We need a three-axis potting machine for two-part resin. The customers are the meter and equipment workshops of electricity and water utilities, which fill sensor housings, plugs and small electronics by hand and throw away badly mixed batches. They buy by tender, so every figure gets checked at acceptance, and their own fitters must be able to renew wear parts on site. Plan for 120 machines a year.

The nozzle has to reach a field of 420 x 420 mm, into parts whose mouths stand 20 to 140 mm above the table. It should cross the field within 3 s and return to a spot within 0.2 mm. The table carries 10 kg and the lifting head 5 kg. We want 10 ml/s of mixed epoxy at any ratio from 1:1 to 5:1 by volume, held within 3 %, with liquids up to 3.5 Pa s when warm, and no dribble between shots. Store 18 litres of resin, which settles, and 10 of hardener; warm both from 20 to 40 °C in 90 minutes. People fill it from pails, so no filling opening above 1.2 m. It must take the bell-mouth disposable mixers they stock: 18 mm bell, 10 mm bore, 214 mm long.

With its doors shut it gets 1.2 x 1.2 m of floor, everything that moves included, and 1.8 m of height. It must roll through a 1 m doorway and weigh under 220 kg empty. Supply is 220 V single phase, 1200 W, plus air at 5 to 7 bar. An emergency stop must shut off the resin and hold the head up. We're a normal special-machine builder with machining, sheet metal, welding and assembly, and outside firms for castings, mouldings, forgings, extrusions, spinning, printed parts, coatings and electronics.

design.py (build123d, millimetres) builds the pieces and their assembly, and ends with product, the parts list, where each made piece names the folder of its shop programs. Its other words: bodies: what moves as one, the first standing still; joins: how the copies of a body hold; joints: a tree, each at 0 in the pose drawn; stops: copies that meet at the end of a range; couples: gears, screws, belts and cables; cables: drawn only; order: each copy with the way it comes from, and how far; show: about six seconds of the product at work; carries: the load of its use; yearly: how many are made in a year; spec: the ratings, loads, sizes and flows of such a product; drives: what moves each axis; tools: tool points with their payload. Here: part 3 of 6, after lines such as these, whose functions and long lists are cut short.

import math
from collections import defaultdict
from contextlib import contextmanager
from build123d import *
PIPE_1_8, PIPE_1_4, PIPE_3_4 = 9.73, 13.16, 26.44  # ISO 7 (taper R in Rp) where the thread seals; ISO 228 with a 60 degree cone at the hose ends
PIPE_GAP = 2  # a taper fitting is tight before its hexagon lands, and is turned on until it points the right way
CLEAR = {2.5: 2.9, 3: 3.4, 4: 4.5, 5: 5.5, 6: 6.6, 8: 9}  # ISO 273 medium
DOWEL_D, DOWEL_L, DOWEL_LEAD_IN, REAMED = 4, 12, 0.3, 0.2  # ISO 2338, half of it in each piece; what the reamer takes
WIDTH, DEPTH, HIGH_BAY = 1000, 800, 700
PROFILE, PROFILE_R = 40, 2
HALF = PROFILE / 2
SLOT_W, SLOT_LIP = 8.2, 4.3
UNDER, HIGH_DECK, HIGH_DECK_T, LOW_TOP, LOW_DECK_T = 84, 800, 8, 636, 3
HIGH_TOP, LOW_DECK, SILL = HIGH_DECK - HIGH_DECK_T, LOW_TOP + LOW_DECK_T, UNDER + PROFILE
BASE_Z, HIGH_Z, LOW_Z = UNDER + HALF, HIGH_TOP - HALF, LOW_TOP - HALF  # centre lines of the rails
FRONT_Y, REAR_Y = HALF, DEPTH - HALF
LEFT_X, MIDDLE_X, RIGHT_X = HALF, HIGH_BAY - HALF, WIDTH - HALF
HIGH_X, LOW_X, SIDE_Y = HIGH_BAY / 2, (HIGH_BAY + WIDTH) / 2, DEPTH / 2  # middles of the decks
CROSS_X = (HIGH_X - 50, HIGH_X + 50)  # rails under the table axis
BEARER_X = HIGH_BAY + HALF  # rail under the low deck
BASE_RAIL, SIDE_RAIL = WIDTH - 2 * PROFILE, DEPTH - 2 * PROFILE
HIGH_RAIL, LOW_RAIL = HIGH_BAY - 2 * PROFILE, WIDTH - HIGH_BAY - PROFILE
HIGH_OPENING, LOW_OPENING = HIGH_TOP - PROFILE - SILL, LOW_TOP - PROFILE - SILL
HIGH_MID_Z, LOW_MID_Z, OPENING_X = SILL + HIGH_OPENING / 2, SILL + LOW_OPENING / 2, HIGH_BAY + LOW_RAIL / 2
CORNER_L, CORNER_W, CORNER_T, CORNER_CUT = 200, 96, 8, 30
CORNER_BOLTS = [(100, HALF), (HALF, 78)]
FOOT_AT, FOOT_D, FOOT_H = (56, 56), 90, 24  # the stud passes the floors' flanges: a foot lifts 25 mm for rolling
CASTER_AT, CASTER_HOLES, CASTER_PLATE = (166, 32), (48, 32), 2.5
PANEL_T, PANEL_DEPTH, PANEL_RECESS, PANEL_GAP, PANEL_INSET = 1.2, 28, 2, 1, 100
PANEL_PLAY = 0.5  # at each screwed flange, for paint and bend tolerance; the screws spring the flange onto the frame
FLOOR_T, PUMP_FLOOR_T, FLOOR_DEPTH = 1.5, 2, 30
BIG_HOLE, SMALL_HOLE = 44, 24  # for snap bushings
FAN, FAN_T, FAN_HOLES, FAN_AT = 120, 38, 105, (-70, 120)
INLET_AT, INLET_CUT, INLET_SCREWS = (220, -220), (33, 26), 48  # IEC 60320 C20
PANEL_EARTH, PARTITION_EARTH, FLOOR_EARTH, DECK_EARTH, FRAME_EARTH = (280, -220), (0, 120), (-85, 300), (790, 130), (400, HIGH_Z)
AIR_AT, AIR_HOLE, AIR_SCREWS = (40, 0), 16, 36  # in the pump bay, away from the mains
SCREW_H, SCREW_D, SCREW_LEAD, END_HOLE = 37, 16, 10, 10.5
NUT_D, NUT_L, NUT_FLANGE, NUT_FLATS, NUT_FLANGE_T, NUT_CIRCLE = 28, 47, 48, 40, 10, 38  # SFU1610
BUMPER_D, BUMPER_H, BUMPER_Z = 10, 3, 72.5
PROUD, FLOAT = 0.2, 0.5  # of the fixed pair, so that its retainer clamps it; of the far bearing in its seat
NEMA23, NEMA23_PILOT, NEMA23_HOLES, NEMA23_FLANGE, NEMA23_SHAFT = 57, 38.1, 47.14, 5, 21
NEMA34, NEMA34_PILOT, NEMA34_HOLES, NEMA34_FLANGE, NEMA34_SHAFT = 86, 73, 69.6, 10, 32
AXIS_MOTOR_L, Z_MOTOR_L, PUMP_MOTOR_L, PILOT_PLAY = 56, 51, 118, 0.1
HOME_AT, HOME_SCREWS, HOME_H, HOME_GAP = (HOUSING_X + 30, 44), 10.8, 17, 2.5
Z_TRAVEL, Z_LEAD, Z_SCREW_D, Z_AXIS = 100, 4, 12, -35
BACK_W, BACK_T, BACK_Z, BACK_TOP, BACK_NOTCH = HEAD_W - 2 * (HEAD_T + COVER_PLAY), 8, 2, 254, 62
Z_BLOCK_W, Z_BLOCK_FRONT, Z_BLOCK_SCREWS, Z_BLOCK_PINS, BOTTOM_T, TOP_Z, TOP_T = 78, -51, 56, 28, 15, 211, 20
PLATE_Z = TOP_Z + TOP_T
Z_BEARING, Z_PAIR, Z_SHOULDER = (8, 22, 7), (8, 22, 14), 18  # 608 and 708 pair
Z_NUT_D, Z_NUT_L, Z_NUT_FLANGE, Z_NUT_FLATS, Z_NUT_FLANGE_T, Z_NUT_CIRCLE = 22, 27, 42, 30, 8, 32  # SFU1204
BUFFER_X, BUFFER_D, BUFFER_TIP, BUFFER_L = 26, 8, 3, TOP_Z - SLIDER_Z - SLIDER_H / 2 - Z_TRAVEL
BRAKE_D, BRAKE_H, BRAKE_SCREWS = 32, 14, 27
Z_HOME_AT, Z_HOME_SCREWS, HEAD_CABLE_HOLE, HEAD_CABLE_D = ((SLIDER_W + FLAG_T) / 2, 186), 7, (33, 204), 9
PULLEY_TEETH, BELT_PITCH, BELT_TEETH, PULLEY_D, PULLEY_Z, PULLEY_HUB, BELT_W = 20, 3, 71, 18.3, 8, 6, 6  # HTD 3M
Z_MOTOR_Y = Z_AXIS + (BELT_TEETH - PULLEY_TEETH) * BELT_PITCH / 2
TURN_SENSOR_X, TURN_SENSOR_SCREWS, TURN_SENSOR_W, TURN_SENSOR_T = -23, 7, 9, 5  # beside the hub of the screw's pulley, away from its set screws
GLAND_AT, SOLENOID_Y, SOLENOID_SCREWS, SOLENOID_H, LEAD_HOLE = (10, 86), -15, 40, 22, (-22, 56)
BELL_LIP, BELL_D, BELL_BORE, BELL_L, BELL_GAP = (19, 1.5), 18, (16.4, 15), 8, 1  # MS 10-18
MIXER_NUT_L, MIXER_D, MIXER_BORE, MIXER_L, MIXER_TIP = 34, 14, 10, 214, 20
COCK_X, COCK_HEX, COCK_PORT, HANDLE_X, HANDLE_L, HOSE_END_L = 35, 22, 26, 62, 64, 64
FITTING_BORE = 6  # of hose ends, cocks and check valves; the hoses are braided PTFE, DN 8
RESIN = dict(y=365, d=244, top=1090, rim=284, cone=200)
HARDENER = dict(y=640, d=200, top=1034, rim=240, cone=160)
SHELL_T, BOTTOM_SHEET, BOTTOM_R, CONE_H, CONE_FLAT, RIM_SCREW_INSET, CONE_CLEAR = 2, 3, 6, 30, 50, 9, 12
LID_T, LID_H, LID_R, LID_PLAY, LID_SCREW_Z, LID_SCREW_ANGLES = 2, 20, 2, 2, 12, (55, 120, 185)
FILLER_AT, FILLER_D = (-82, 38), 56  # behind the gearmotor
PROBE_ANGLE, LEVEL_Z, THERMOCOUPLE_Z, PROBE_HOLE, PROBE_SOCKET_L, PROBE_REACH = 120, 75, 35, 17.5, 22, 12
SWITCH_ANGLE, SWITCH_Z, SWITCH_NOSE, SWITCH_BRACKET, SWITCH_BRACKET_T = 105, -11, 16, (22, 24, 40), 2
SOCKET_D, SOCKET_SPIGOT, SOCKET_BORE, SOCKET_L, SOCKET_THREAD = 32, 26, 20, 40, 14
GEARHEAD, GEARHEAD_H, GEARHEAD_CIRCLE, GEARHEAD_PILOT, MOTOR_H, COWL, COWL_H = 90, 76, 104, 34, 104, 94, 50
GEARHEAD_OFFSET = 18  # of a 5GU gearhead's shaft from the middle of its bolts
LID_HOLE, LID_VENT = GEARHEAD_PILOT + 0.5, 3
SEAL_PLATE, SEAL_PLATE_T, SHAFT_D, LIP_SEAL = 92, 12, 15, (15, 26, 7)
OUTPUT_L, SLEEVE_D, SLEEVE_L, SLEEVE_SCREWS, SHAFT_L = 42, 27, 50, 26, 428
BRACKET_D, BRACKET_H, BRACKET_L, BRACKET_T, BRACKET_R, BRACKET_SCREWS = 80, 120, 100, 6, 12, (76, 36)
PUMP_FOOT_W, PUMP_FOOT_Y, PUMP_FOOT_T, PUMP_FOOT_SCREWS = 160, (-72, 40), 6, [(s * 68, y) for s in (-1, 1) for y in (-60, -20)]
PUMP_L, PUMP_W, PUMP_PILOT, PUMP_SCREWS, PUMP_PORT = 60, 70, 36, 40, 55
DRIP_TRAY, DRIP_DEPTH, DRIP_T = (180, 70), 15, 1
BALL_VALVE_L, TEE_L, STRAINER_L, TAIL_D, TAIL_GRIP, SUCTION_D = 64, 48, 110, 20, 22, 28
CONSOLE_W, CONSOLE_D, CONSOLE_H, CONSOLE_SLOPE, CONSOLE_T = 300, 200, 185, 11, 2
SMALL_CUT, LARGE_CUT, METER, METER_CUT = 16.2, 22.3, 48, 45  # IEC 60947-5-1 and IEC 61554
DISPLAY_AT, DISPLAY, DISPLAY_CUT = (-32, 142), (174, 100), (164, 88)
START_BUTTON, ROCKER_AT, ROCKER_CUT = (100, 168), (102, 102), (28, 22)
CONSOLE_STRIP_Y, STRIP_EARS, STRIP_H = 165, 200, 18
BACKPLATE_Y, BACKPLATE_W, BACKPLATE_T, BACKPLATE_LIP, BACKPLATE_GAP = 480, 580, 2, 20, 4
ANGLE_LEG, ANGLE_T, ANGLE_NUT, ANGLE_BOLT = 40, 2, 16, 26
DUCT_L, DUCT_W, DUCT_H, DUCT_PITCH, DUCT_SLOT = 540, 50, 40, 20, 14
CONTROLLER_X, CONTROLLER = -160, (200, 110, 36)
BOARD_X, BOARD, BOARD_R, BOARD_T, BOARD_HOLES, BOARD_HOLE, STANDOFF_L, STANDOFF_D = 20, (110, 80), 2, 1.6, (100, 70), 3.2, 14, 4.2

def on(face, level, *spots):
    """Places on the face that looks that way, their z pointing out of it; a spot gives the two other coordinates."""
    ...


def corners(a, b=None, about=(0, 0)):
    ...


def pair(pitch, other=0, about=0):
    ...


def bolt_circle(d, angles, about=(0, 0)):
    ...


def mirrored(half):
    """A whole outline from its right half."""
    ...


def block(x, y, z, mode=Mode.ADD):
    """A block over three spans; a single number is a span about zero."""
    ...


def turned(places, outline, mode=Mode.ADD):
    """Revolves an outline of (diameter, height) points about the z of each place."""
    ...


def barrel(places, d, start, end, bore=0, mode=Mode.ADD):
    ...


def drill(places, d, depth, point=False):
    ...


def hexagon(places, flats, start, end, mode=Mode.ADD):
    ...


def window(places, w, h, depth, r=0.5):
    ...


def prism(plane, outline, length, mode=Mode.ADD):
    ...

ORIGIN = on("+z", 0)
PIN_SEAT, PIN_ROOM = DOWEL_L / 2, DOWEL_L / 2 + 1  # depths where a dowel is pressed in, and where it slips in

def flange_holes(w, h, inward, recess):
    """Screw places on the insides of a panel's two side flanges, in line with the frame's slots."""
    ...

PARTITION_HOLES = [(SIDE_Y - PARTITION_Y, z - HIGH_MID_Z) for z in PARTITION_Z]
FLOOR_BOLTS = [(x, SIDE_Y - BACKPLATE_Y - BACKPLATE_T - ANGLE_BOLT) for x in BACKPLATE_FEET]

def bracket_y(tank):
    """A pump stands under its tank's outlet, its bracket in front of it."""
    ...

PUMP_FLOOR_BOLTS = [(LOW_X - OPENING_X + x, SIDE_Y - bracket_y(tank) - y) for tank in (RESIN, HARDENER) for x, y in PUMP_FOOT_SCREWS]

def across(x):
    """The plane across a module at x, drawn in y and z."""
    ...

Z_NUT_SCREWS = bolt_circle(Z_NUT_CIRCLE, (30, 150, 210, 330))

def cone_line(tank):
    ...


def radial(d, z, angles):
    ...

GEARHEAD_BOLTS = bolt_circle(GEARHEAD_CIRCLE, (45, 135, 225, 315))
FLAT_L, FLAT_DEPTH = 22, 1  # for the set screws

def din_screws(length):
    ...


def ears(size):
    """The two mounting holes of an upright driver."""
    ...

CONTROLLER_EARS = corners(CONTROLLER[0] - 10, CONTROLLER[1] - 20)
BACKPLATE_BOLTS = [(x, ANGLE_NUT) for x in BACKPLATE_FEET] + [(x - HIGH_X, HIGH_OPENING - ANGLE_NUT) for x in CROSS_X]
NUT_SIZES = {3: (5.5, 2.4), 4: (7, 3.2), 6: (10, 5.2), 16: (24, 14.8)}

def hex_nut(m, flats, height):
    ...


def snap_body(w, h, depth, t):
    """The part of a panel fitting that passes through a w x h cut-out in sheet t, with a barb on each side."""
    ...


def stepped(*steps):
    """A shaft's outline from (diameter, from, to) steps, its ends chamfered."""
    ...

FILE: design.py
def ball_nut(screw_d, d, length, flange_d, flats, t, holes, m):
    """Its flange stands on z = 0, with flats across y."""
    with BuildPart() as part:
        with BuildSketch():
            Circle(flange_d / 2)
            Rectangle(flange_d, flats, mode=Mode.INTERSECT)
        extrude(amount=t)
        barrel(ORIGIN, d, -length, 0)
        drill(on("+z", t), screw_d + 0.08, t + length)
        drill(on("+z", t, *holes), CLEAR[m], t)
    return part.part


def make_ball_nut():
    return ball_nut(SCREW_D, NUT_D, NUT_L, NUT_FLANGE, NUT_FLATS, NUT_FLANGE_T, bolt_circle(NUT_CIRCLE, (0, 45, 135, 180, 225, 315)), 5)


Z_SCREW_FOOT, Z_SCREW_SHOULDER, Z_SCREW_TOP = BACK_Z + BOTTOM_T, TOP_Z - BRAKE_H - 1, BACK_TOP - 1
QUARTER_INCH = 6.35


def make_lift_ball_screw():
    with BuildPart() as part:
        turned(ORIGIN, stepped((Z_BEARING[0], Z_SCREW_FOOT - Z_BEARING[2], Z_SCREW_FOOT + FLOAT), (Z_SCREW_D, Z_SCREW_FOOT + FLOAT, Z_SCREW_SHOULDER),
                               (Z_PAIR[0], Z_SCREW_SHOULDER, PLATE_Z + PULLEY_Z), (QUARTER_INCH, PLATE_Z + PULLEY_Z, Z_SCREW_TOP)))
    return part.part


def make_lift_ball_nut():
    return ball_nut(Z_SCREW_D, Z_NUT_D, Z_NUT_L, Z_NUT_FLANGE, Z_NUT_FLATS, Z_NUT_FLANGE_T, Z_NUT_SCREWS, 4)


def make_bearing_ring(size, inner):
    bore, outside, width = size
    race = bore + 0.32 * (outside - bore)
    with BuildPart() as part:
        if inner:
            barrel(ORIGIN, race, 0, width, bore)
        else:
            barrel(ORIGIN, outside, 0, width, race + 0.1)
            barrel(ORIGIN, outside - 4.5, 0, 0.3, mode=Mode.SUBTRACT)
            barrel(ORIGIN, outside - 4.5, width - 0.3, width, mode=Mode.SUBTRACT)
    return part.part


def make_lock_nut(m, flats, length):
    with BuildPart() as part:
        barrel(ORIGIN, m + 4, 0, 2)
        hexagon(ORIGIN, flats, 2, length)
        drill(on("-z", 0), m, length)
    return part.part


def make_coupling(d, length, first, second):
    with BuildPart() as part:
        turned(ORIGIN, [(first, 0), (d, 0), (d, length / 3), (d - 2, length / 3), (d - 2, 2 * length / 3), (d, 2 * length / 3), (d, length), (second, length), (second, length / 2), (first, length / 2)])
    return part.part


def stepper(size, length, pilot, holes, flange_t, hole_d, shaft_d):
    """Its flange is z = 0, its shaft points to +z, and its lead leaves toward +x."""
    relief = size - holes + 2 * hole_d
    with BuildPart() as part:
        with BuildSketch():
            RectangleRounded(size, size, 4)
        extrude(amount=-length)
        window(on("-z", -length, *corners(size)), relief, relief, length - flange_t, 3)
        for z in (-flange_t - 8, 10 - length):  # seams of the end bells
            with BuildSketch(Plane.XY.offset(z)):
                Rectangle(size + 1, size + 1)
                Rectangle(size - 1, size - 1, mode=Mode.SUBTRACT)
            extrude(amount=0.6, mode=Mode.SUBTRACT)
        barrel(ORIGIN, pilot, 0, 1.6)
        drill(on("+z", 0, *corners(holes)), hole_d, flange_t)
        drill(on("+z", 1.6), shaft_d + 0.06, length - 4)
    return part.part


def motor_shaft(d, length, inside):
    with BuildPart() as part:
        turned(ORIGIN, stepped((d, 5.7 - inside, length)))
    return part.part


def make_axis_motor():
    return stepper(NEMA23, AXIS_MOTOR_L, NEMA23_PILOT, NEMA23_HOLES, NEMA23_FLANGE, 5, 8)


def make_axis_motor_shaft():
    return motor_shaft(8, NEMA23_SHAFT, AXIS_MOTOR_L)


def make_lift_motor():
    return stepper(NEMA23, Z_MOTOR_L, NEMA23_PILOT, NEMA23_HOLES, NEMA23_FLANGE, 5, QUARTER_INCH)


def make_lift_motor_shaft():
    return motor_shaft(QUARTER_INCH, NEMA23_SHAFT, Z_MOTOR_L)


def make_pump_motor():
    return stepper(NEMA34, PUMP_MOTOR_L, NEMA34_PILOT, NEMA34_HOLES, NEMA34_FLANGE, 6.5, 14)


def make_pump_motor_shaft():
    return motor_shaft(14, NEMA34_SHAFT, PUMP_MOTOR_L)


PULLEY_SCREWS = radial(PULLEY_D, PULLEY_HUB / 2, (0, 90))


def make_pulley():
    teeth = PULLEY_HUB + 1
    with BuildPart() as part:
        turned(ORIGIN, [(QUARTER_INCH, 0), (PULLEY_D, 0), (PULLEY_D, PULLEY_HUB), (23, PULLEY_HUB), (23, teeth), (PULLEY_D, teeth), (PULLEY_D, teeth + BELT_W + 1),
                        (23, teeth + BELT_W + 1), (23, teeth + BELT_W + 2), (QUARTER_INCH, teeth + BELT_W + 2)])
        with BuildSketch(Plane.XY.offset(teeth)):
            with PolarLocations(PULLEY_D / 2 - 0.3, PULLEY_TEETH):
                Circle(0.9)
        extrude(amount=BELT_W + 1, mode=Mode.SUBTRACT)
        drill(PULLEY_SCREWS, 3, PULLEY_D / 2)
    return part.part


def make_belt():
    with BuildPart() as part:
        with BuildSketch():
            SlotCenterToCenter(Z_MOTOR_Y - Z_AXIS, PULLEY_D + 2.6, rotation=90)
            SlotCenterToCenter(Z_MOTOR_Y - Z_AXIS, PULLEY_D, rotation=90, mode=Mode.SUBTRACT)
        extrude(amount=BELT_W)
    return part.part


def make_brake():
    with BuildPart() as part:
        barrel(ORIGIN, BRAKE_D, -BRAKE_H, 0, 12.1)
        holes = on("-z", -BRAKE_H, *pair(BRAKE_SCREWS))
        drill(holes, 5.2, BRAKE_H - 5.5)
        drill(holes, CLEAR[2.5], BRAKE_H)
    return part.part


def make_brake_hub():
    with BuildPart() as part:
        barrel(ORIGIN, 12, Z_SCREW_SHOULDER - TOP_Z, TOP_T - Z_PAIR[2], Z_PAIR[0])
    return part.part


def make_bumper():
    with BuildPart() as part:
        turned(ORIGIN, [(0, 0), (BUMPER_D, 0), (8.4, -BUMPER_H), (0, -BUMPER_H)])
    return part.part


def make_buffer():
    with BuildPart() as part:
        barrel(ORIGIN, 4, -6, 0)
        hexagon(ORIGIN, 7, 0, 6)
        barrel(ORIGIN, BUFFER_D, 6, BUFFER_L - BUFFER_TIP)
    return part.part


def make_buffer_tip():
    with BuildPart() as part:
        turned(ORIGIN, [(0, BUFFER_L - BUFFER_TIP), (BUFFER_D, BUFFER_L - BUFFER_TIP), (BUFFER_D, BUFFER_L - 0.5), (BUFFER_D - 1, BUFFER_L), (0, BUFFER_L)])
    return part.part


def make_home_switch():
    with BuildPart() as part:
        block((-21, 7), HOME_H, (0, HOME_H))
        drill(on("+z", HOME_H, *((0, y) for y, _ in pair(HOME_SCREWS))), CLEAR[3], HOME_H)
    return part.part


def make_turn_sensor():
    """Its nose looks toward +x, at the pulley's hub."""
    with BuildPart() as part:
        block((-6.5, 10.5), TURN_SENSOR_W, (0, TURN_SENSOR_T))
        block((6.5, 10.5), TURN_SENSOR_W, (TURN_SENSOR_T, 8))
        drill(on("+z", TURN_SENSOR_T, *pair(TURN_SENSOR_SCREWS)), CLEAR[3], TURN_SENSOR_T)
    return part.part


def make_fork_switch():
    with BuildPart() as part:
        block(13.4, (-17, 5), (0, 4))
        block(13.4, (-17, -11), (0, 12))
        block(6, (-17, -11), (5.5, 12), Mode.SUBTRACT)
        drill(on("+z", 4, *pair(Z_HOME_SCREWS)), CLEAR[3], 4)
    return part.part


# ================================================================ Bought: fluid and air
def make_o_ring(bore, cord):
    with BuildPart() as part:
        Torus((bore + cord) / 2, cord / 2)
    return part.part


COCK_TOP = on("+y", COCK_PORT, (0, COCK_X))
HOSE_NUT, NIPPLE_D = 8, 9  # depth of a hose end's swivel nut; its nipple


def make_cock_body():
    """Three-way ball valve: its nipple enters the block along -z, the hose comes from +y and the drain points down."""
    with BuildPart() as part:
        barrel(ORIGIN, PIPE_1_8, -6, PIPE_GAP)
        hexagon(ORIGIN, 14, PIPE_GAP, 9)
        barrel(ORIGIN, 13, 9, HANDLE_X - 2)
        hexagon(ORIGIN, 17, COCK_X + 11, COCK_X + 18)
        hexagon(on("+x", 0, (0, COCK_X)), COCK_HEX, -11, 11)
        barrel(COCK_TOP, PIPE_1_4, -2 * COCK_PORT, 0)
        hexagon(COCK_TOP, 16, -2 * COCK_PORT - 4, -2 * COCK_PORT + 7)
        drill(COCK_TOP, FITTING_BORE, COCK_PORT + 3.5)
        drill(on("-z", -6), FITTING_BORE - 0.2, COCK_X + 6)
        drill(on("+z", HANDLE_X - 2), 6.06, 14)
    return part.part


def make_cock_handle():
    half = [(6, HANDLE_X), (HANDLE_L / 2 - 3, HANDLE_X + 6), (HANDLE_L / 2, HANDLE_X + 9), (HANDLE_L / 2 - 2, HANDLE_X + 15), (8, HANDLE_X + 16)]
    with BuildPart() as part:
        prism(Plane.YZ.offset(-6), mirrored(half), 12)
        fillet(edges().filter_by(Axis.X), 3)
        barrel(ORIGIN, 16, HANDLE_X - 1.9, HANDLE_X + 8)
        barrel(ORIGIN, 6, HANDLE_X - 15.9, HANDLE_X)
    return part.part


def make_hose_end():
    """Swivel nut and crimped sleeve; only the nipple inside them is wetted."""
    with BuildPart() as part:
        hexagon(ORIGIN, 17, 0, 22)
        turned(ORIGIN, [(0, 22), (11, 22), (11, 28), (14, 28), (14, 36), (13, 37), (13, HOSE_END_L - 8), (14, HOSE_END_L - 7), (14, HOSE_END_L), (0, HOSE_END_L)])
        drill(on("-z", 0), PIPE_1_4, HOSE_NUT)
        drill(on("-z", 0), NIPPLE_D, HOSE_END_L)
    return part.part


def make_hose_nipple():
    with BuildPart() as part:
        barrel(ORIGIN, NIPPLE_D, HOSE_NUT, HOSE_END_L, FITTING_BORE)
    return part.part


ELBOW_Z, ELBOW_L = 9, 15


def make_air_elbow():
    with BuildPart() as part:
        barrel(ORIGIN, 5, -3.5, 0)
        hexagon(ORIGIN, 8, 0, 3.5)
        barrel(ORIGIN, 9, 3.5, ELBOW_Z + 6)
        barrel(on("+y", 0, (0, ELBOW_Z)), 10, 0, ELBOW_L)
        drill(on("-z", -3.5), 2, ELBOW_Z + 4)
        drill(on("+y", ELBOW_L, (0, ELBOW_Z)), 3, ELBOW_L)
    return part.part


SOLENOID_PORTS, SOLENOID_FITTING = [(x, y) for x in (-2, 11) for y in (-4, 4)], 24


def make_solenoid_valve():
    with BuildPart() as part:
        block(56, 22, (0, SOLENOID_H))
        block((-10, 20), (11, 34), (0, SOLENOID_H - 2))
        barrel(on("+z", SOLENOID_H, *SOLENOID_PORTS), 9, 0, SOLENOID_FITTING)
        drill(on("+z", SOLENOID_H, *pair(SOLENOID_SCREWS)), CLEAR[3], SOLENOID_H)
    return part.part


def make_solenoid_silencer():
    with BuildPart() as part:
        port = on("+x", 28, (0, 10))
        hexagon(port, 12, 0, 4)
        turned(port, [(0, 4), (10, 4), (6, 14), (0, 14)])
    return part.part


def make_solenoid_coil():
    with BuildPart() as part:
        block((-8, 18), (34, 60), (0, 24))
        block((-3, 15), (38, 56), (24, 36))
    return part.part


def make_mixer_tube():
    end, taper, (lip, lip_t) = -MIXER_L, MIXER_TIP - MIXER_L, BELL_LIP
    with BuildPart() as part:
        turned(ORIGIN, [(BELL_BORE[0], 0), (lip, 0), (lip, -lip_t), (BELL_D, -lip_t), (BELL_D, -BELL_L), (MIXER_D, -2 * BELL_L), (MIXER_D, taper), (5, end), (2.5, end),
                        (MIXER_BORE, taper), (MIXER_BORE, -2 * BELL_L), (BELL_BORE[1], -BELL_L)])
    return part.part


def make_mixer_elements():
    """Half-turn blades, left and right by turns, each across the one before."""
    count = 18
    pitch = (MIXER_L - MIXER_TIP - 2 * BELL_L - 2) / count
    with BuildPart() as part:
        barrel(ORIGIN, 2.4, 0, count * pitch)
        for k in range(count):
            blade = Face.make_rect(MIXER_BORE - 0.1, 0.9, Plane.XY.offset(k * pitch + 0.1).rotated((0, 0, 90 * k)))
            add(Solid.extrude_linear_with_rotation(blade, (0, 0, 0), (0, 0, pitch - 0.2), 180 * (-1) ** k))
    return part.part


def make_heater(tank):
    """Silicone mat on the outside of a tank's cone."""
    (r0, z0), (r1, z1) = cone_line(tank)[1:3]
    a = math.atan2(z1 - z0, r1 - r0)
    with BuildPart() as part:
        turned(ORIGIN, [(2 * (r0 + f * (r1 - r0) + t * math.sin(a)), z0 + f * (z1 - z0) - t * math.cos(a)) for f, t in ((0.1, BOTTOM_SHEET), (0.9, BOTTOM_SHEET), (0.9, BOTTOM_SHEET + 2), (0.1, BOTTOM_SHEET + 2))])
    return part.part


def make_ball_valve():
    with BuildPart() as part:
        hexagon(ORIGIN, 32, -16, 0)
        barrel(ORIGIN, 40, 16 - BALL_VALVE_L, -16)
        hexagon(ORIGIN, 32, PIPE_GAP - BALL_VALVE_L, 16 - BALL_VALVE_L)
        barrel(ORIGIN, PIPE_3_4, -BALL_VALVE_L - 12, PIPE_GAP - BALL_VALVE_L)
        barrel(on("+x", 0, (0, -BALL_VALVE_L / 2)), 14, 0, 36)
        block((36, 40), 18, (-BALL_VALVE_L / 2 - 90, -BALL_VALVE_L / 2 + 10))
        drill(ORIGIN, PIPE_3_4, SOCKET_THREAD)
        drill(ORIGIN, SOCKET_BORE, BALL_VALVE_L + 12)
    return part.part


TEE_BRANCH = on("-y", -34, (0, -30))


def make_suction_tee():
    with BuildPart() as part:
        hexagon(ORIGIN, 32, -16, 0)
        barrel(ORIGIN, 36, -TEE_L + PIPE_GAP, -16)
        barrel(ORIGIN, PIPE_3_4, -TEE_L - 12, -TEE_L + PIPE_GAP)
        barrel(TEE_BRANCH, PIPE_1_4, -20, 0)
        drill(ORIGIN, PIPE_3_4, SOCKET_THREAD)
        drill(ORIGIN, SOCKET_BORE, TEE_L + 12)
        drill(TEE_BRANCH, FITTING_BORE, 30)
    return part.part


def make_strainer():
    with BuildPart() as part:
        hexagon(ORIGIN, 32, -16, 0)
        turned(ORIGIN, [(0, -16), (36, -16), (36, 30 - STRAINER_L), (TAIL_D, 26 - STRAINER_L), (TAIL_D, -STRAINER_L), (0, -STRAINER_L)])
        barrel([Pos(0, 0, -40) * Rot(130, 0, 0)], 28, 0, 52)
        drill(ORIGIN, PIPE_3_4, SOCKET_THREAD)
        drill(ORIGIN, 15, STRAINER_L)
    return part.part


PIPE_NOSE, PIPE_PORT = 8, 10  # how far a taper nose goes in, and the depth of its port


def pipe_nose(m, flats, end):
    barrel(ORIGIN, m, -PIPE_NOSE, PIPE_GAP)
    hexagon(ORIGIN, flats, PIPE_GAP, end)

def screw_in(m, flats, d, length, probe=0):
    """A sensor with a taper nose, and a probe of that diameter that reaches into its tank."""
    with BuildPart() as part:
        pipe_nose(m, flats, PIPE_GAP + 8)
        barrel(ORIGIN, d, PIPE_GAP + 8, length)
        if probe:
            barrel(ORIGIN, probe, -PROBE_SOCKET_L - SHELL_T - PROBE_REACH, -PIPE_NOSE)
    return part.part


PROBE_L, PRESSURE_SWITCH_L, AIR_SWITCH_L, LID_SWITCH_L = 26, 54, 42, 24


def make_level_switch():
    return screw_in(PIPE_1_4, 17, 13, PROBE_L, 8)


def make_tank_thermocouple():
    return screw_in(PIPE_1_4, 17, 8, PROBE_L, 4)


def make_pressure_switch():
    return screw_in(PIPE_1_4, 24, 23, PRESSURE_SWITCH_L)


def make_air_switch():
    return screw_in(PIPE_1_8, 17, 20, AIR_SWITCH_L)


def make_probe_socket():
    with BuildPart() as part:
        barrel(ORIGIN, PROBE_HOLE - 0.1, -PROBE_SOCKET_L - SHELL_T, 0, 11.5)
        drill(ORIGIN, PIPE_1_4, PIPE_PORT)
    return part.part


def make_lid_switch():
    with BuildPart() as part:
        barrel(ORIGIN, 12, -SWITCH_NOSE, LID_SWITCH_L)
        hexagon(ORIGIN, 17, 0, 4)
    return part.part


def make_filler_plug():
    """Its bead snaps under the lid."""
    d, bore = FILLER_D, FILLER_D - 2.6
    with BuildPart() as part:
        turned(ORIGIN, [(0, 1.5), (d + 8, 1.5), (d + 8, 0), (d - 0.2, 0), (d - 0.2, -LID_T), (d + 0.8, -LID_T - 0.4), (d - 1.2, -10), (bore, -10), (bore, 0), (0, 0)])
        block(30, 1.5, (1.5, 10))
        drill(on("+z", 1.5, (0, 12)), LID_VENT, 1.5)
    return part.part


PUMP_OUTLET, PUMP_TAIL = on("-x", -PUMP_W / 2, (0, -PUMP_L / 2)), 80


def make_gear_pump():
    with BuildPart() as part:
        with BuildSketch():
            RectangleRounded(PUMP_W, 84, 20)
        extrude(amount=-PUMP_L)
        barrel(ORIGIN, PUMP_PILOT, 0, BRACKET_T)
        inlet = on("+y", 0, (0, -PUMP_L / 2))
        hexagon(inlet, 27, 40, PUMP_PORT)
        barrel(inlet, TAIL_D, PUMP_PORT, PUMP_TAIL)
        barrel(inlet, 15, 20, PUMP_TAIL, mode=Mode.SUBTRACT)
        barrel(on("-z", -PUMP_L, *corners(46, 60)), 10, 0, 6)
        drill(on("+z", 0, *corners(PUMP_SCREWS)), 6, 12)
        drill(PUMP_OUTLET, PIPE_1_4, 12)
        drill(on("+z", BRACKET_T), 12.06, PUMP_L)
    return part.part


def make_gear_pump_shaft():
    return motor_shaft(12, 35, PUMP_L - 0.4)


def make_tube_plug():
    """Its ribs are drawn as one, pressed to the tube's bore"""
    w, h, r = BRACKET_D - 2 * BRACKET_T + 0.04, BRACKET_H - 2 * BRACKET_T + 0.04, BRACKET_R - BRACKET_T
    with BuildPart() as part:
        with BuildSketch():
            RectangleRounded(BRACKET_D, BRACKET_H, BRACKET_R)
        extrude(amount=3)
        with BuildSketch():
            RectangleRounded(w, h, r)
            RectangleRounded(w - 3, h - 3, r - 1.5, mode=Mode.SUBTRACT)
        extrude(amount=-8)
    return part.part


def make_pump_heater():
    with BuildPart() as part:
        block(40, 50, (0, 2))
    return part.part


def make_drip_tray():
    with BuildPart() as part:
        with BuildSketch():
            RectangleRounded(*DRIP_TRAY, 12)
        extrude(amount=DRIP_DEPTH)
        window(on("+z", DRIP_DEPTH), *(size - 2 * DRIP_T for size in DRIP_TRAY), DRIP_DEPTH - DRIP_T, 12 - DRIP_T)
    return part.part


def make_suction_hose(length):
    """Its 19 mm bore is drawn all along as the tails stretch it"""
    with BuildPart() as part:
        barrel(ORIGIN, SUCTION_D, 0, length, TAIL_D - 0.04)
    return part.part


def make_hose_clip():
    with BuildPart() as part:
        barrel(ORIGIN, SUCTION_D + 1.6, -4.5, 4.5, SUCTION_D)
        block(14, (-SUCTION_D / 2 - 9, -SUCTION_D / 2 - 0.4), 11)
        hexagon(on("+x", 7, (-SUCTION_D / 2 - 5, 0)), 7, 0, 6)
    return part.part


OUTLET_L, OUTLET_BLOCK, CHECK_L, RELIEF_L = 47, 32, 38, 58
CHECK_PORT, SWITCH_PORT, RELIEF_PORT = (on(face, s * OUTLET_BLOCK / 2, (0, OUTLET_L))[0] for face, s in (("+x", 1), ("+y", 1), ("-y", -1)))
RELIEF_OUTLET = on("+x", COCK_PORT, (0, 22))


def make_outlet_block():
    with BuildPart() as part:
        pipe_nose(PIPE_1_4, 19, OUTLET_L - OUTLET_BLOCK / 2)
        block(OUTLET_BLOCK, OUTLET_BLOCK, (OUTLET_L - OUTLET_BLOCK / 2, OUTLET_L + OUTLET_BLOCK / 2))
        drill([CHECK_PORT, SWITCH_PORT, RELIEF_PORT], PIPE_1_4, PIPE_PORT - 1)
        drill(on("-z", -PIPE_NOSE), 8, PIPE_NOSE + OUTLET_L + 5)
        drill([CHECK_PORT, SWITCH_PORT, RELIEF_PORT], FITTING_BORE, OUTLET_BLOCK / 2 - 1)
    return part.part


def make_check_valve():
    with BuildPart() as part:
        pipe_nose(PIPE_1_4, 19, CHECK_L - 10)
        barrel(ORIGIN, PIPE_1_4, CHECK_L - 10, CHECK_L)
        drill(on("+z", CHECK_L), FITTING_BORE, CHECK_L + PIPE_NOSE)
    return part.part


def make_relief_valve():
    """Drawn shut; the cap covers its setting screw."""
    with BuildPart() as part:
        pipe_nose(PIPE_1_4, 24, RELIEF_L - 14)
        barrel(ORIGIN, 16, RELIEF_L - 14, RELIEF_L)
        barrel(RELIEF_OUTLET, PIPE_1_4, -COCK_PORT, 0)
        drill(on("-z", -PIPE_NOSE), FITTING_BORE, PIPE_NOSE + 14)
        drill(RELIEF_OUTLET, FITTING_BORE, COCK_PORT)
    return part.part


def make_gearmotor():
    """Drawn about the middle of its body."""
    cowl_z, neck, shaft = GEARHEAD_H + MOTOR_H, 8, on("-z", -LID_T, (0, GEARHEAD_OFFSET))
    with BuildPart() as part:
        with BuildSketch():
            RectangleRounded(GEARHEAD, GEARHEAD, 5)
        extrude(amount=GEARHEAD_H)
        with BuildSketch(Plane.XY.offset(GEARHEAD_H)):
            RectangleRounded(GEARHEAD - 12, GEARHEAD - 12, 26)
            with PolarLocations(GEARHEAD / 2 - 8, 4), GridLocations(1, 16, 1, 4):
                Rectangle(15, 5)
        extrude(amount=MOTOR_H - neck)
        barrel(ORIGIN, GEARHEAD - 12, cowl_z - neck, cowl_z)
        block(54, (-GEARHEAD / 2, 0), (GEARHEAD_H, GEARHEAD_H + 56))  # pad for the maker's plate
        block(44, (-GEARHEAD / 2 - 0.5, 0), (GEARHEAD_H + 4, GEARHEAD_H + 36))
        with BuildSketch(Plane.XY.offset(cowl_z)):
            RegularPolygon(COWL / 2, 8, major_radius=False, rotation=22.5)
        extrude(amount=COWL_H)
        chamfer(edges().group_by(Axis.Z)[-1], 3)
        barrel(radial(COWL, cowl_z + 11, range(0, 360, 90)), 7, 0, 2)
        for d in range(26, 80, 16):  # air inlet of the fan
            barrel(ORIGIN, d + 8, cowl_z + COWL_H - 3, cowl_z + COWL_H, d, Mode.SUBTRACT)
        barrel(shaft, GEARHEAD_PILOT, -LID_T, 0)
        drill(on("+z", GEARHEAD_H, *GEARHEAD_BOLTS), 7, GEARHEAD_H)
        drill(shaft, SHAFT_D + 0.06, 42.1)
    return part.part


def make_gearmotor_shaft():
    with BuildPart() as part:
        turned(ORIGIN, stepped((SHAFT_D - 0.02, -OUTPUT_L, 40)))
        block((SHAFT_D / 2 - FLAT_DEPTH, SHAFT_D), SHAFT_D, (-OUTPUT_L, FLAT_L - OUTPUT_L), Mode.SUBTRACT)
    return part.part


def make_lip_seal():
    bore, outside, width = LIP_SEAL
    with BuildPart() as part:
        turned(ORIGIN, [(outside, 0), (outside, -width), (outside - 3, -width), (outside - 3, -2), (bore + 4, -2), (bore + 3, -width + 1), (bore, -width + 2), (bore + 1, 0)])
    return part.part


AIR_OUTLET, AIR_SWITCH_PORT = (0, 0, 62), on("-x", -24, (0, 28))


def make_air_regulator():
    """Filter regulator behind the panel, its quick coupling through it."""
    with BuildPart() as part:
        block(48, 40, (0, 50))
        barrel(ORIGIN, AIR_HOLE - 2, -PANEL_T - 18, 0, 7)
        barrel(ORIGIN, 12, 50, AIR_OUTLET[2])
        turned(on("+y", 0, (0, 26)), [(0, -100), (22, -98), (36, -84), (36, -20), (30, 20), (30, 62), (0, 62)])
        barrel(on("+x", 24, (0, 28)), 40, 0, 22)
        drill(AIR_SWITCH_PORT, PIPE_1_8, PIPE_PORT)
        drill(on("-z", 0, *pair(AIR_SCREWS)), 4, 8)
    return part.part


# ================================================================ Bought: controls
LEGEND_T, BUTTON_L, STOP_L_BEHIND, METER_L, DISPLAY_L, ROCKER_L, CONNECTOR_L = 2, 22, 40, 80, 34, 20, (14, 26)


def make_legend_holder(hole):
    """Its label lies toward -y."""
    w = hole + 6
    with BuildPart() as part:
        with BuildSketch():
            Circle(w / 2)
            with Locations((0, -w / 4 - 6)):
                Rectangle(w - 1, w / 2 + 12)
        extrude(amount=LEGEND_T)
        window(on("+z", LEGEND_T, (0, -w / 2 - 5.5)), w - 6, 8, 0.6)
        drill(on("-z", 0), hole + 0.2, LEGEND_T)
    return part.part


def panel_device(m, behind, head, seat_z=LEGEND_T):
    with BuildPart() as part:
        turned(ORIGIN, [(0, -behind), (m - 1, -behind), (m - 1, -10), (m, -10), (m, seat_z), *((d, seat_z + z) for d, z in head), (0, seat_z + head[-1][1])])
    return part.part


def make_push_button():
    return panel_device(16, BUTTON_L, [(18, 0), (18, 4), (15, 4), (15, 8), (13, 9)])


def make_alarm_lamp():
    return panel_device(16, BUTTON_L, [(20, 0), (20, 7), (18, 12), (13, 16), (6, 18)])


def make_speed_knob():
    return panel_device(16, BUTTON_L, [(23, 0), (23, 2), (17, 4), (15, 15), (13, 16)], 0)


def make_mushroom_button():
    return panel_device(22, STOP_L_BEHIND, [(28, 0), (28, 9), (26, 10), (28, 17), (35, 19), (35, 24), (31, 27), (18, 29)])


def make_stop_ring():
    with BuildPart() as part:
        barrel(ORIGIN, 40, 0, LEGEND_T, LARGE_CUT)
    return part.part


def make_panel_nut(m):
    return hex_nut(m, m + 4, 4)


def make_temperature_controller():
    with BuildPart() as part:
        block(METER, METER, (0, 7))
        snap_body(METER_CUT, METER_CUT, METER_L, CONSOLE_T)
        window(on("+z", 7, (0, 13), (0, 0)), 32, 10, 0.6)
        window(on("+z", 7, (0, -15)), 42, 12, 0.6)
        barrel(on("+z", 6, *((x, -15) for x in range(-15, 16, 10))), 7, 0, 1.5)
    return part.part


def make_text_display():
    with BuildPart() as part:
        block(*DISPLAY, (0, 3))
        snap_body(*DISPLAY_CUT, DISPLAY_L, CONSOLE_T)
    return part.part


def make_display_keypad():
    keys = [(x, -32) for x in range(-68, 70, 22)] + [(x, y) for x in (42, 56, 70) for y in range(-12, 40, 15)]
    with BuildPart() as part:
        block(DISPLAY[0] - 12, DISPLAY[1] - 12, (3, 4))
        window(on("+z", 4, (-22, 12)), 102, 46, 0.5)
        with BuildSketch(Plane.XY.offset(4)):
            with Locations(*keys):
                RectangleRounded(11, 11, 2)
        extrude(amount=0.8)
    return part.part


def make_rocker_switch():
    w, h = ROCKER_CUT
    with BuildPart() as part:
        block(w + 4, h + 4, (0, 2))
        snap_body(w, h, ROCKER_L, CONSOLE_T)
        prism(Plane.XZ.offset(3 - h / 2), [(3 - w / 2, 2), (w / 2 - 3, 2), (w / 2 - 3, 7), (0, 4), (3 - w / 2, 3)], h - 6)
    return part.part


def make_head_connector():
    inside, outside = CONNECTOR_L
    with BuildPart() as part:
        turned(ORIGIN, [(0, -inside), (20, -inside), (20, 0), (25, 0), (25, 10), (21, 10), (20, outside - 6), (15, outside), (0, outside)])
    return part.part


PLUG_M, PLUG_AT, PLUG_L = 18, 5, 48


def make_stirrer_socket():
    with BuildPart() as part:
        turned(ORIGIN, [(0, -CONNECTOR_L[0]), (20, -CONNECTOR_L[0]), (20, 0), (25, 0), (25, 4), (PLUG_M, 4), (PLUG_M, PLUG_AT + 9), (0, PLUG_AT + 9)])
    return part.part


def make_stirrer_plug():
    with BuildPart() as part:
        turned(ORIGIN, [(0, 9), (PLUG_M, 9), (PLUG_M, 0), (25, 0), (25, 14), (21, 14), (20, PLUG_L - 8), (13, PLUG_L), (0, PLUG_L)])
    return part.part


def make_barrier_strip():
    with BuildPart() as part:
        block(STRIP_EARS + 12, 22, (0, 5))
        block(STRIP_EARS - 12, 22, (5, STRIP_H))
        drill(on("+z", 5, *pair(STRIP_EARS)), CLEAR[4], 5)
    return part.part


DIN_H, DIN_T, DIN_W, DIN_BACK = 7.5, 1, 35, 27


def make_din_rail(length):
    x = DIN_BACK / 2
    with BuildPart() as part:
        prism(across(-length / 2), mirrored([(x, 0), (x, DIN_H - DIN_T), (DIN_W / 2, DIN_H - DIN_T), (DIN_W / 2, DIN_H), (x - DIN_T, DIN_H), (x - DIN_T, DIN_T)]), length)
        drill(on("-z", 0, *((x, 0) for x in din_screws(length))), CLEAR[4], DIN_T)
    return part.part


def make_din_device(w, h, depth):
    """A housing that clips on a 35 mm rail, stepped for its terminals."""
    step = min(14, depth / 4)
    with BuildPart() as part:
        prism(across(-w / 2), mirrored([(h / 2, 4), (h / 2, depth - step), (h / 2 - 16, depth - step), (h / 2 - 16, depth)]), w)
        block(w, DIN_BACK + 0.2, (0, DIN_H), Mode.SUBTRACT)
        block(w, DIN_W, (DIN_H - DIN_T, DIN_H), Mode.SUBTRACT)
        ways = max(int(w // 9), 2)
        drill(on("+z", depth - step, *((w * ((k + 0.5) / ways - 0.5), s * (h / 2 - 8)) for k in range(ways) for s in (-1, 1))), 5, 4)
    return part.part


TERMINAL_ROW, DRIVER_EAR = (110, 56, 44), 3


def make_stepper_driver(size):
    w, h, depth = size
    with BuildPart() as part:
        block(w, h, (0, DRIVER_EAR))
        block(w, h - 22, (DRIVER_EAR, depth - 12))
        block((0, w / 2 - 4), h - 34, (depth - 12, depth))  # plug-in terminals
        for z in range(10, depth - 18, 8):  # heat sink
            block((-w / 2, 8 - w / 2), h, (z, z + 5), Mode.SUBTRACT)
        drill(on("-z", 0, *ears(size)), CLEAR[4], DRIVER_EAR)
    return part.part


def make_motion_controller():
    w, h, depth = CONTROLLER
    with BuildPart() as part:
        block(w, h, (0, DRIVER_EAR))
        block(w - 22, h, (DRIVER_EAR, depth))
        window(on("+z", depth, (0, h / 2 - 9), (0, 9 - h / 2)), w - 40, 10, 3)
        drill(on("-z", 0, *CONTROLLER_EARS), CLEAR[4], DRIVER_EAR)
    return part.part


def make_wiring_duct():
    with BuildPart() as part:
        block(DUCT_L, DUCT_W, (0, DUCT_H))
        block(DUCT_L, DUCT_W - 3, (1.5, DUCT_H - 1.5), Mode.SUBTRACT)
        with BuildSketch(Plane.XZ):
            with Locations((0, DUCT_H / 2)), GridLocations(DUCT_PITCH, 1, DUCT_L // DUCT_PITCH, 1):
                Rectangle(DUCT_SLOT, DUCT_H - 6)
        extrude(amount=DUCT_W, both=True, mode=Mode.SUBTRACT)
    return part.part


def make_standoff():
    with BuildPart() as part:
        barrel(ORIGIN, STANDOFF_D, 0, STANDOFF_L, 3)
    return part.part


def make_fan():
    with BuildPart() as part:
        with BuildSketch():
            RectangleRounded(FAN, FAN, 6)
            Circle(FAN / 2 - 3, mode=Mode.SUBTRACT)
        extrude(amount=FAN_T)
        barrel(ORIGIN, 44, 3, FAN_T)
        block(FAN - 2, 6, (FAN_T - 3, FAN_T))
        block(6, FAN - 2, (FAN_T - 3, FAN_T))
        for k in range(7):
            with Locations(Rot(0, 0, k * 360 / 7) * Pos(36, 0, FAN_T / 2 - 2) * Rot(50, 0, 0)):
                Box(36, 28, 1.5)
        drill(on("-z", 0, *corners(FAN_HOLES)), CLEAR[4], FAN_T)
    return part.part


INLET_L, BOOT_L, BOOT_WALL = 26, 44, 1.5


def make_mains_inlet():
    w, h = INLET_CUT
    with BuildPart() as part:
        block(INLET_SCREWS + 10, h + 6, (0, 3))
        with BuildSketch():
            RectangleRounded(w - 0.4, h - 0.4, 2)
        extrude(amount=-INLET_L)
        window(on("+z", 3), w - 4, h - 5, 20, 3)
        drill(on("+z", 3, *pair(INLET_SCREWS)), CLEAR[3], 3)
    return part.part


def make_inlet_boot():
    """Covers the terminals; the inlet's nuts clamp its flange."""
    w, h = INLET_CUT
    with BuildPart() as part:
        with BuildSketch(Plane.XY.offset(-PANEL_T)):
            RectangleRounded(w + 2 * BOOT_WALL, h + 2 * BOOT_WALL, 2 + BOOT_WALL)
        extrude(amount=PANEL_T - BOOT_L)
        block(INLET_SCREWS + 10, h - 6, (-PANEL_T - BOOT_WALL, -PANEL_T))
        window(on("+z", -PANEL_T), w, h, BOOT_L - PANEL_T - BOOT_WALL, 2)
        drill(on("+z", -PANEL_T, *pair(INLET_SCREWS)), CLEAR[3], BOOT_WALL)
        drill(on("-z", -BOOT_L), 11, BOOT_WALL)
    return part.part


# ================================================================ Where each copy stands, and the order in which it goes in
# The screws of modules, head and pump sets go in with medium thread lock too; only those of LOCKED say so in their names
PLACES, BODIES, JOINS, STEPS = defaultdict(list), defaultdict(list), [], [[]]
WORLD, RIGHT, BACK, UP = Location(), (1, 0, 0), (0, 1, 0), (0, 0, 1)
LOCKED = [("Button", 6, 10), ("Button", 6, 12), ("Set", 3, 6), ("Set", 6, 8)]  # short screws through sheet, and those in turning hubs


def frame(origin, z, x=None):
    return Plane(origin, x_dir=x, z_dir=z).location


def point(place, *spot):
    return [round(v, 3) for v in (place * Pos(*spot)).position]


def heading(place, way=UP):
    return [round(v, 5) for v in (place * Pos(*way)).position - place.position]


def copy_of(piece, place, body="frame"):
    PLACES[piece].append(place)
    BODIES[body].append(name := f"{piece}-{len(PLACES[piece])}")
    return name


def step(names, place, *moves, **more):
    """A step of the order; moves lead from the seat outward, in the axes of place."""
    ways = [Vector(heading(place, move)) for move in moves]
    way = {} if not ways else {"from": list(ways[0].normalized()), "travel": ways[0].length} if len(ways) == 1 else {"path": [list(w) for w in ways]}
    STEPS[-1].append({"put": list(names), **way, **more})


def fit(piece, place, *moves, body="frame", join=None, **more):
    name = copy_of(piece, place, body)
    step([name], place, *moves, **more)
    if join:
        JOINS.append([name, *join])
    return name


@contextmanager
def group(name, place, *moves):
    """What is built aside first, then put in as one."""
    STEPS.append([])
    yield
    steps = STEPS.pop()
    STEPS[-1].append({"group": name, "steps": steps})
    step([f"@{name}"], place, *moves)


def several(piece, base, places, travel, body="frame", join=None, way_in=()):
    """Copies that each go in along their own z; way_in leads on from there out of the cabinet."""
    ways, names = defaultdict(list), []
    for place in places:
        names.append(copy_of(piece, base * place, body))
        ways[tuple(heading(base * place))].append(names[-1])
    for way, copies in ways.items():
        step(copies, WORLD, Vector(way) * travel, *way_in)
    JOINS.extend([name, *join] for name in names if join)
    return names


def screws(kind, m, length, base, places, body="frame", way_in=()):
    lock = ", thread lock" if (kind, m, length) in LOCKED else ""
    return several(f"{kind} screw M{m}x{length}{lock}", base, places, length + 2, body, way_in=way_in)


def clinch_nuts(m, base, places, sheet, body="frame"):
    several(f"Clinch nut M{m}", base, places, 6, body, (sheet, "press"))


def dowels(base, places, into, body="frame"):
    """Pressed half their length into the face at two places: a round one locates, and a diamond pin, relieved toward it, clocks."""
    first, second = lifted(places, -PIN_SEAT)
    several("Dowel", base, [first], DOWEL_L, body, (into, "press"))
    several("Diamond pin", base, [frame(second.position, heading(second), second.position - first.position)], DOWEL_L, body, (into, "press"))


def hose_end(port, body="frame"):
    """Its swivel nut on a male cone port; gives the place where its hose begins."""
    seated = port * Pos(0, 0, -HOSE_NUT)
    step([copy_of(piece, seated, body) for piece in ("Hose end", "Hose nipple")], seated, (0, 0, HOSE_NUT + 4))
    return seated * Pos(0, 0, HOSE_END_L)


def earth_stud(base, face, t, spot):
    """A screw through bare sheet, with two nuts; the ring lugs between them are left out"""
    back = {"+z": "-z", "-z": "+z"}[face]
    several("Earth stud", base, on(back, 0, spot), 20)
    for height in (t, t + NUT_SIZES[6][1]):
        several("Nut M6", base, lifted(on(face, 0, spot), height), 20)


def hammer_nuts(base, places, slot):
    """Each drops into a slot that runs that way, and turns across it."""
    for place in places:
        out = Vector(heading(base * place))
        seated = frame((base * place).position, out, out.cross(Vector(heading(base, slot))))
        fit("Hammer nut", seated, (0, 0, 10), turn={"at": point(seated, 0, 0, 0), "axis": list(out), "angle": 90})


def lifted(places, height):
    return [place * Pos(0, 0, height) for place in places]


def bushing(hole, t, place, sheet):
    fit(f"Bushing {hole} for {t} mm", place, (0, 0, t + 5), join=(sheet, "snap"))


# ---------------------------------------------------------------- Frame
def rail(piece, start, along, length, *moves, x=None, ends=2):
    """A member with its centre screws, slid along its neighbours' slots."""
    place = frame(start, along, x or (BACK if along == RIGHT else RIGHT))
    with group(f"{piece.lower()} {len(PLACES[piece]) + 1}", WORLD, *moves):
        fit(piece, place)
        screws("Button", 8, 16, place, [*on("-z", -SLOT_LIP), *on("+z", length + SLOT_LIP)][:ends])


def side_rail(x, z, *moves):
    rail("Side rail", (x, PROFILE, z), BACK, SIDE_RAIL, *moves)


rail("Base rail", (PROFILE, FRONT_Y, BASE_Z), RIGHT, BASE_RAIL)
side_rail(MIDDLE_X, BASE_Z, (WIDTH - MIDDLE_X, 0, 0))
rail("Base rail", (PROFILE, REAR_Y, BASE_Z), RIGHT, BASE_RAIL, (-BASE_RAIL, 0, 0))
for y in (FRONT_Y, REAR_Y):
    rail("Middle post", (MIDDLE_X, y, SILL), UP, HIGH_TOP - SILL, (WIDTH - MIDDLE_X, 0, 0), ends=1)
    fit("High post", Pos(LEFT_X, y, UNDER), (0, 0, 60))
    fit("Low post", Pos(RIGHT_X, y, UNDER), (0, 0, 60))
for x in (LEFT_X, RIGHT_X):
    side_rail(x, BASE_Z, (0, 0, -60))
with group("low bay top", WORLD, (0, 0, 220)):
    side_rail(BEARER_X, LOW_Z)
    for y in (FRONT_Y, REAR_Y):
        rail("Low rail", (HIGH_BAY, y, LOW_Z), RIGHT, LOW_RAIL, (60, 0, 0))
side_rail(RIGHT_X, LOW_Z, (0, 0, 60))
with group("high bay top", WORLD, (0, 0, 60)):
    rail("High rail", (PROFILE, FRONT_Y, HIGH_Z), RIGHT, HIGH_RAIL)
    for x, s in zip(CROSS_X, (-1, 1)):
        side_rail(x, HIGH_Z, (s * HIGH_RAIL / 2, 0, 0))
    rail("High rail", (PROFILE, REAR_Y, HIGH_Z), RIGHT, HIGH_RAIL, (HIGH_RAIL, 0, 0))
for x in (LEFT_X, MIDDLE_X):
    side_rail(x, HIGH_Z, (0, 0, 60))


@contextmanager
def panel_in_frame(piece, place, w, h, t=PANEL_T, recess=PANEL_RECESS, travel=60, reach=None):
    """A panel with what is built on it, screwed to the slots of its opening; reach(way) is the hand's way to a screw that points so."""
    hammer_nuts(place, flange_holes(w, h, 0, recess), BACK)
    with group(f"{piece.lower()} {len(PLACES[piece]) + 1}", place, (0, 0, travel * (1 if recess == 0 else -1))):
        yield fit(piece, place)
    for side in (flange_holes(w, h, PANEL_PLAY + t, recess)[k:k + 2] for k in (0, 2)):
        way_in = [Vector(heading(place)) * 30, reach(Vector(heading(place * side[0])))] if reach else ()
        screws("Button", 6, 12, place, side, way_in=way_in)


def round_the_post(way):
    return way * -150


# ---------------------------------------------------------------- Floors, with the metering pumps
PUMP_Z, PUMPS = SILL + PUMP_FOOT_T + BRACKET_H / 2, {}


def pump_set(name, tank):
    bracket, body = Pos(LOW_X, bracket_y(tank), PUMP_Z), f"pump {name}"
    pump, motor = bracket * on("-y", BRACKET_D / 2)[0], bracket * frame((0, -BRACKET_D / 2, 0), BACK, (-1, 0, 0))
    foot = Pos(LOW_X, bracket_y(tank), SILL)
    with group(f"pump set {name}", WORLD, (0, 0, 2), (LOW_RAIL + 20, 0, 0)):
        tube = fit("Pump bracket", bracket)
        fit("Pump foot", foot, (0, 0, -20))
        screws("Countersunk", 6, 12, foot, on("-z", 0, *corners(*BRACKET_SCREWS)))
        case, shaft = copy_of("Gear pump", pump), copy_of("Gear pump shaft", pump, body)
        step([case, shaft], pump, (0, 0, -45))
        several("Pump heater", pump, on("+x", PUMP_W / 2, (0, -PUMP_L / 2)), 10, join=(case, "glue"))
        screws("Cap", 6, 16, bracket, on("-y", BRACKET_D / 2 - BRACKET_T, *corners(PUMP_SCREWS)))
        coupling = fit("Jaw coupling", pump * Pos(0, 0, 13), (0, 0, 75), body=body, join=(shaft, "clamp"))
        stator, rotor = copy_of("Pump motor", motor), copy_of("Pump motor shaft", motor, body)
        step([stator, rotor], motor, (0, 0, -40))
        JOINS.append([coupling, rotor, "clamp"])
        screws("Cap", 6, 16, motor, on("-z", -NEMA34_FLANGE, *corners(NEMA34_HOLES)))
        several("Tube plug", bracket, on("-x", -BRACKET_L / 2) + on("+x", BRACKET_L / 2), 12, join=(tube, "press"))  # they guard the coupling
        outlet = pump * PUMP_OUTLET[0]
        check, switch, relief = (outlet * port for port in (CHECK_PORT, SWITCH_PORT, RELIEF_PORT))
        for piece, place in (("Outlet block", outlet), ("Check valve", check), ("Pressure switch", switch), ("Relief valve", relief)):
            fit(piece, place, (0, 0, PIPE_NOSE + 4))  # all taper threads go in with anaerobic sealant
        feed, bypass = hose_end(check * Pos(0, 0, CHECK_L)), hose_end(relief * RELIEF_OUTLET[0])
    screws("Cap", 6, 16, foot, on("+z", PUMP_FOOT_T, *PUMP_FOOT_SCREWS))
    PUMPS[name] = dict(pump=pump, case=case, motor=motor, by=[stator, rotor], outlet=feed, bypass=bypass, switch=switch)


TANKS = {"A": RESIN, "B": HARDENER}
FLOOR = frame((HIGH_X, SIDE_Y, SILL), (0, 0, -1), RIGHT)
PUMP_FLOOR = frame((OPENING_X, SIDE_Y, SILL), (0, 0, -1), RIGHT)
with panel_in_frame("Floor", FLOOR, HIGH_RAIL, SIDE_RAIL, FLOOR_T, 0) as floor:
    clinch_nuts(6, FLOOR, on("+z", FLOOR_T, *FLOOR_BOLTS), floor)
with panel_in_frame("Pump floor", PUMP_FLOOR, LOW_RAIL, SIDE_RAIL, PUMP_FLOOR_T, 0) as pump_floor:
    clinch_nuts(6, PUMP_FLOOR, on("+z", PUMP_FLOOR_T, *PUMP_FLOOR_BOLTS), pump_floor)
    earth_stud(PUMP_FLOOR * Pos(0, 0, PUMP_FLOOR_T), "-z", PUMP_FLOOR_T, FLOOR_EARTH)
for name, tank in TANKS.items():
    pump_set(name, tank)
for tank in TANKS.values():
    fit("Drip tray", Pos(OPENING_X, tank["y"] - PUMP_L / 2 + DRIP_TRAY[1] / 2 + 2, SILL), (0, 0, 1), (260, 0, 0), join=(pump_floor, "rests"))

# ---------------------------------------------------------------- Corner plates, casters and feet
for x, y, turn in ((0, 0, Rot(0, 0, 0)), (WIDTH, 0, Rot(0, 180, 0)), (0, DEPTH, Rot(180, 0, 0)), (WIDTH, DEPTH, Rot(0, 0, 180))):
    plate = Pos(x, y, UNDER - CORNER_T / 2) * turn

    def below(z, *spots):
        return on("-z", z, *(point(plate, *spot, 0)[:2] for spot in spots))

    for spot, slot in zip(CORNER_BOLTS, (RIGHT, BACK)):
        hammer_nuts(WORLD, below(UNDER, spot), slot)
    step([copy_of("Corner plate", plate)], WORLD, (0, 0, -20))
    screws("Cap", 8, 20, WORLD, below(UNDER - CORNER_T, (HALF, HALF)))
    screws("Cap", 6, 16, WORLD, below(UNDER - CORNER_T, *CORNER_BOLTS))
    caster, braked = Pos(*point(plate, *CASTER_AT, 0)[:2], UNDER - CORNER_T), "Braked caster" if x else "Caster"
    step([copy_of(f"{braked} fork", caster), copy_of(f"{braked} wheel", caster)], WORLD, (0, 0, -20))
    screws("Button", 6, 10, caster, on("-z", -CASTER_PLATE, *corners(*CASTER_HOLES)))
    foot = Pos(*point(plate, *FOOT_AT, 0)[:2], 0)
    with group(f"foot {len(PLACES['Foot pad']) + 1}", WORLD, (0, 0, -30)):
        step([copy_of("Foot pad", foot), copy_of("Foot stud", foot)], WORLD)
        fit("Nut M16", foot * Pos(0, 0, UNDER - CORNER_T - NUT_SIZES[16][1]), (0, 0, 40))

# ---------------------------------------------------------------- Partition
PARTITION = frame((HIGH_BAY - PANEL_RECESS, SIDE_Y, HIGH_MID_Z), (-1, 0, 0), (0, -1, 0))
with panel_in_frame("Partition", PARTITION, SIDE_RAIL, HIGH_OPENING, travel=-60, reach=round_the_post) as partition:
    for place in on("-z", 0, *PARTITION_HOLES):
        bushing(BIG_HOLE, PANEL_T, PARTITION * place, partition)
    earth_stud(PARTITION, "+z", PANEL_T, PARTITION_EARTH)

# ---------------------------------------------------------------- Backplate
BACKPLATE = frame((HIGH_X, BACKPLATE_Y, SILL), (0, -1, 0), RIGHT)
BOARD_Z = STANDOFF_L - BACKPLATE_T
for x, y in BACKPLATE_BOLTS:
    top = y > ANGLE_NUT
    angle = BACKPLATE * frame((x, top * HIGH_OPENING, -BACKPLATE_T), (0, 0, -1), (1 if top else -1, 0, 0))
    if top:
        hammer_nuts(angle, on("+y", 0, (0, ANGLE_BOLT)), UP)
    with group(f"backplate angle at {x:g}", angle, (0, 20, 0)):
        clinch_nuts(6, angle, on("+z", ANGLE_T, (0, ANGLE_NUT)), fit("Backplate angle", angle))
    screws("Button", 6, 12, angle, on("+y", ANGLE_T, (0, ANGLE_BOLT)))
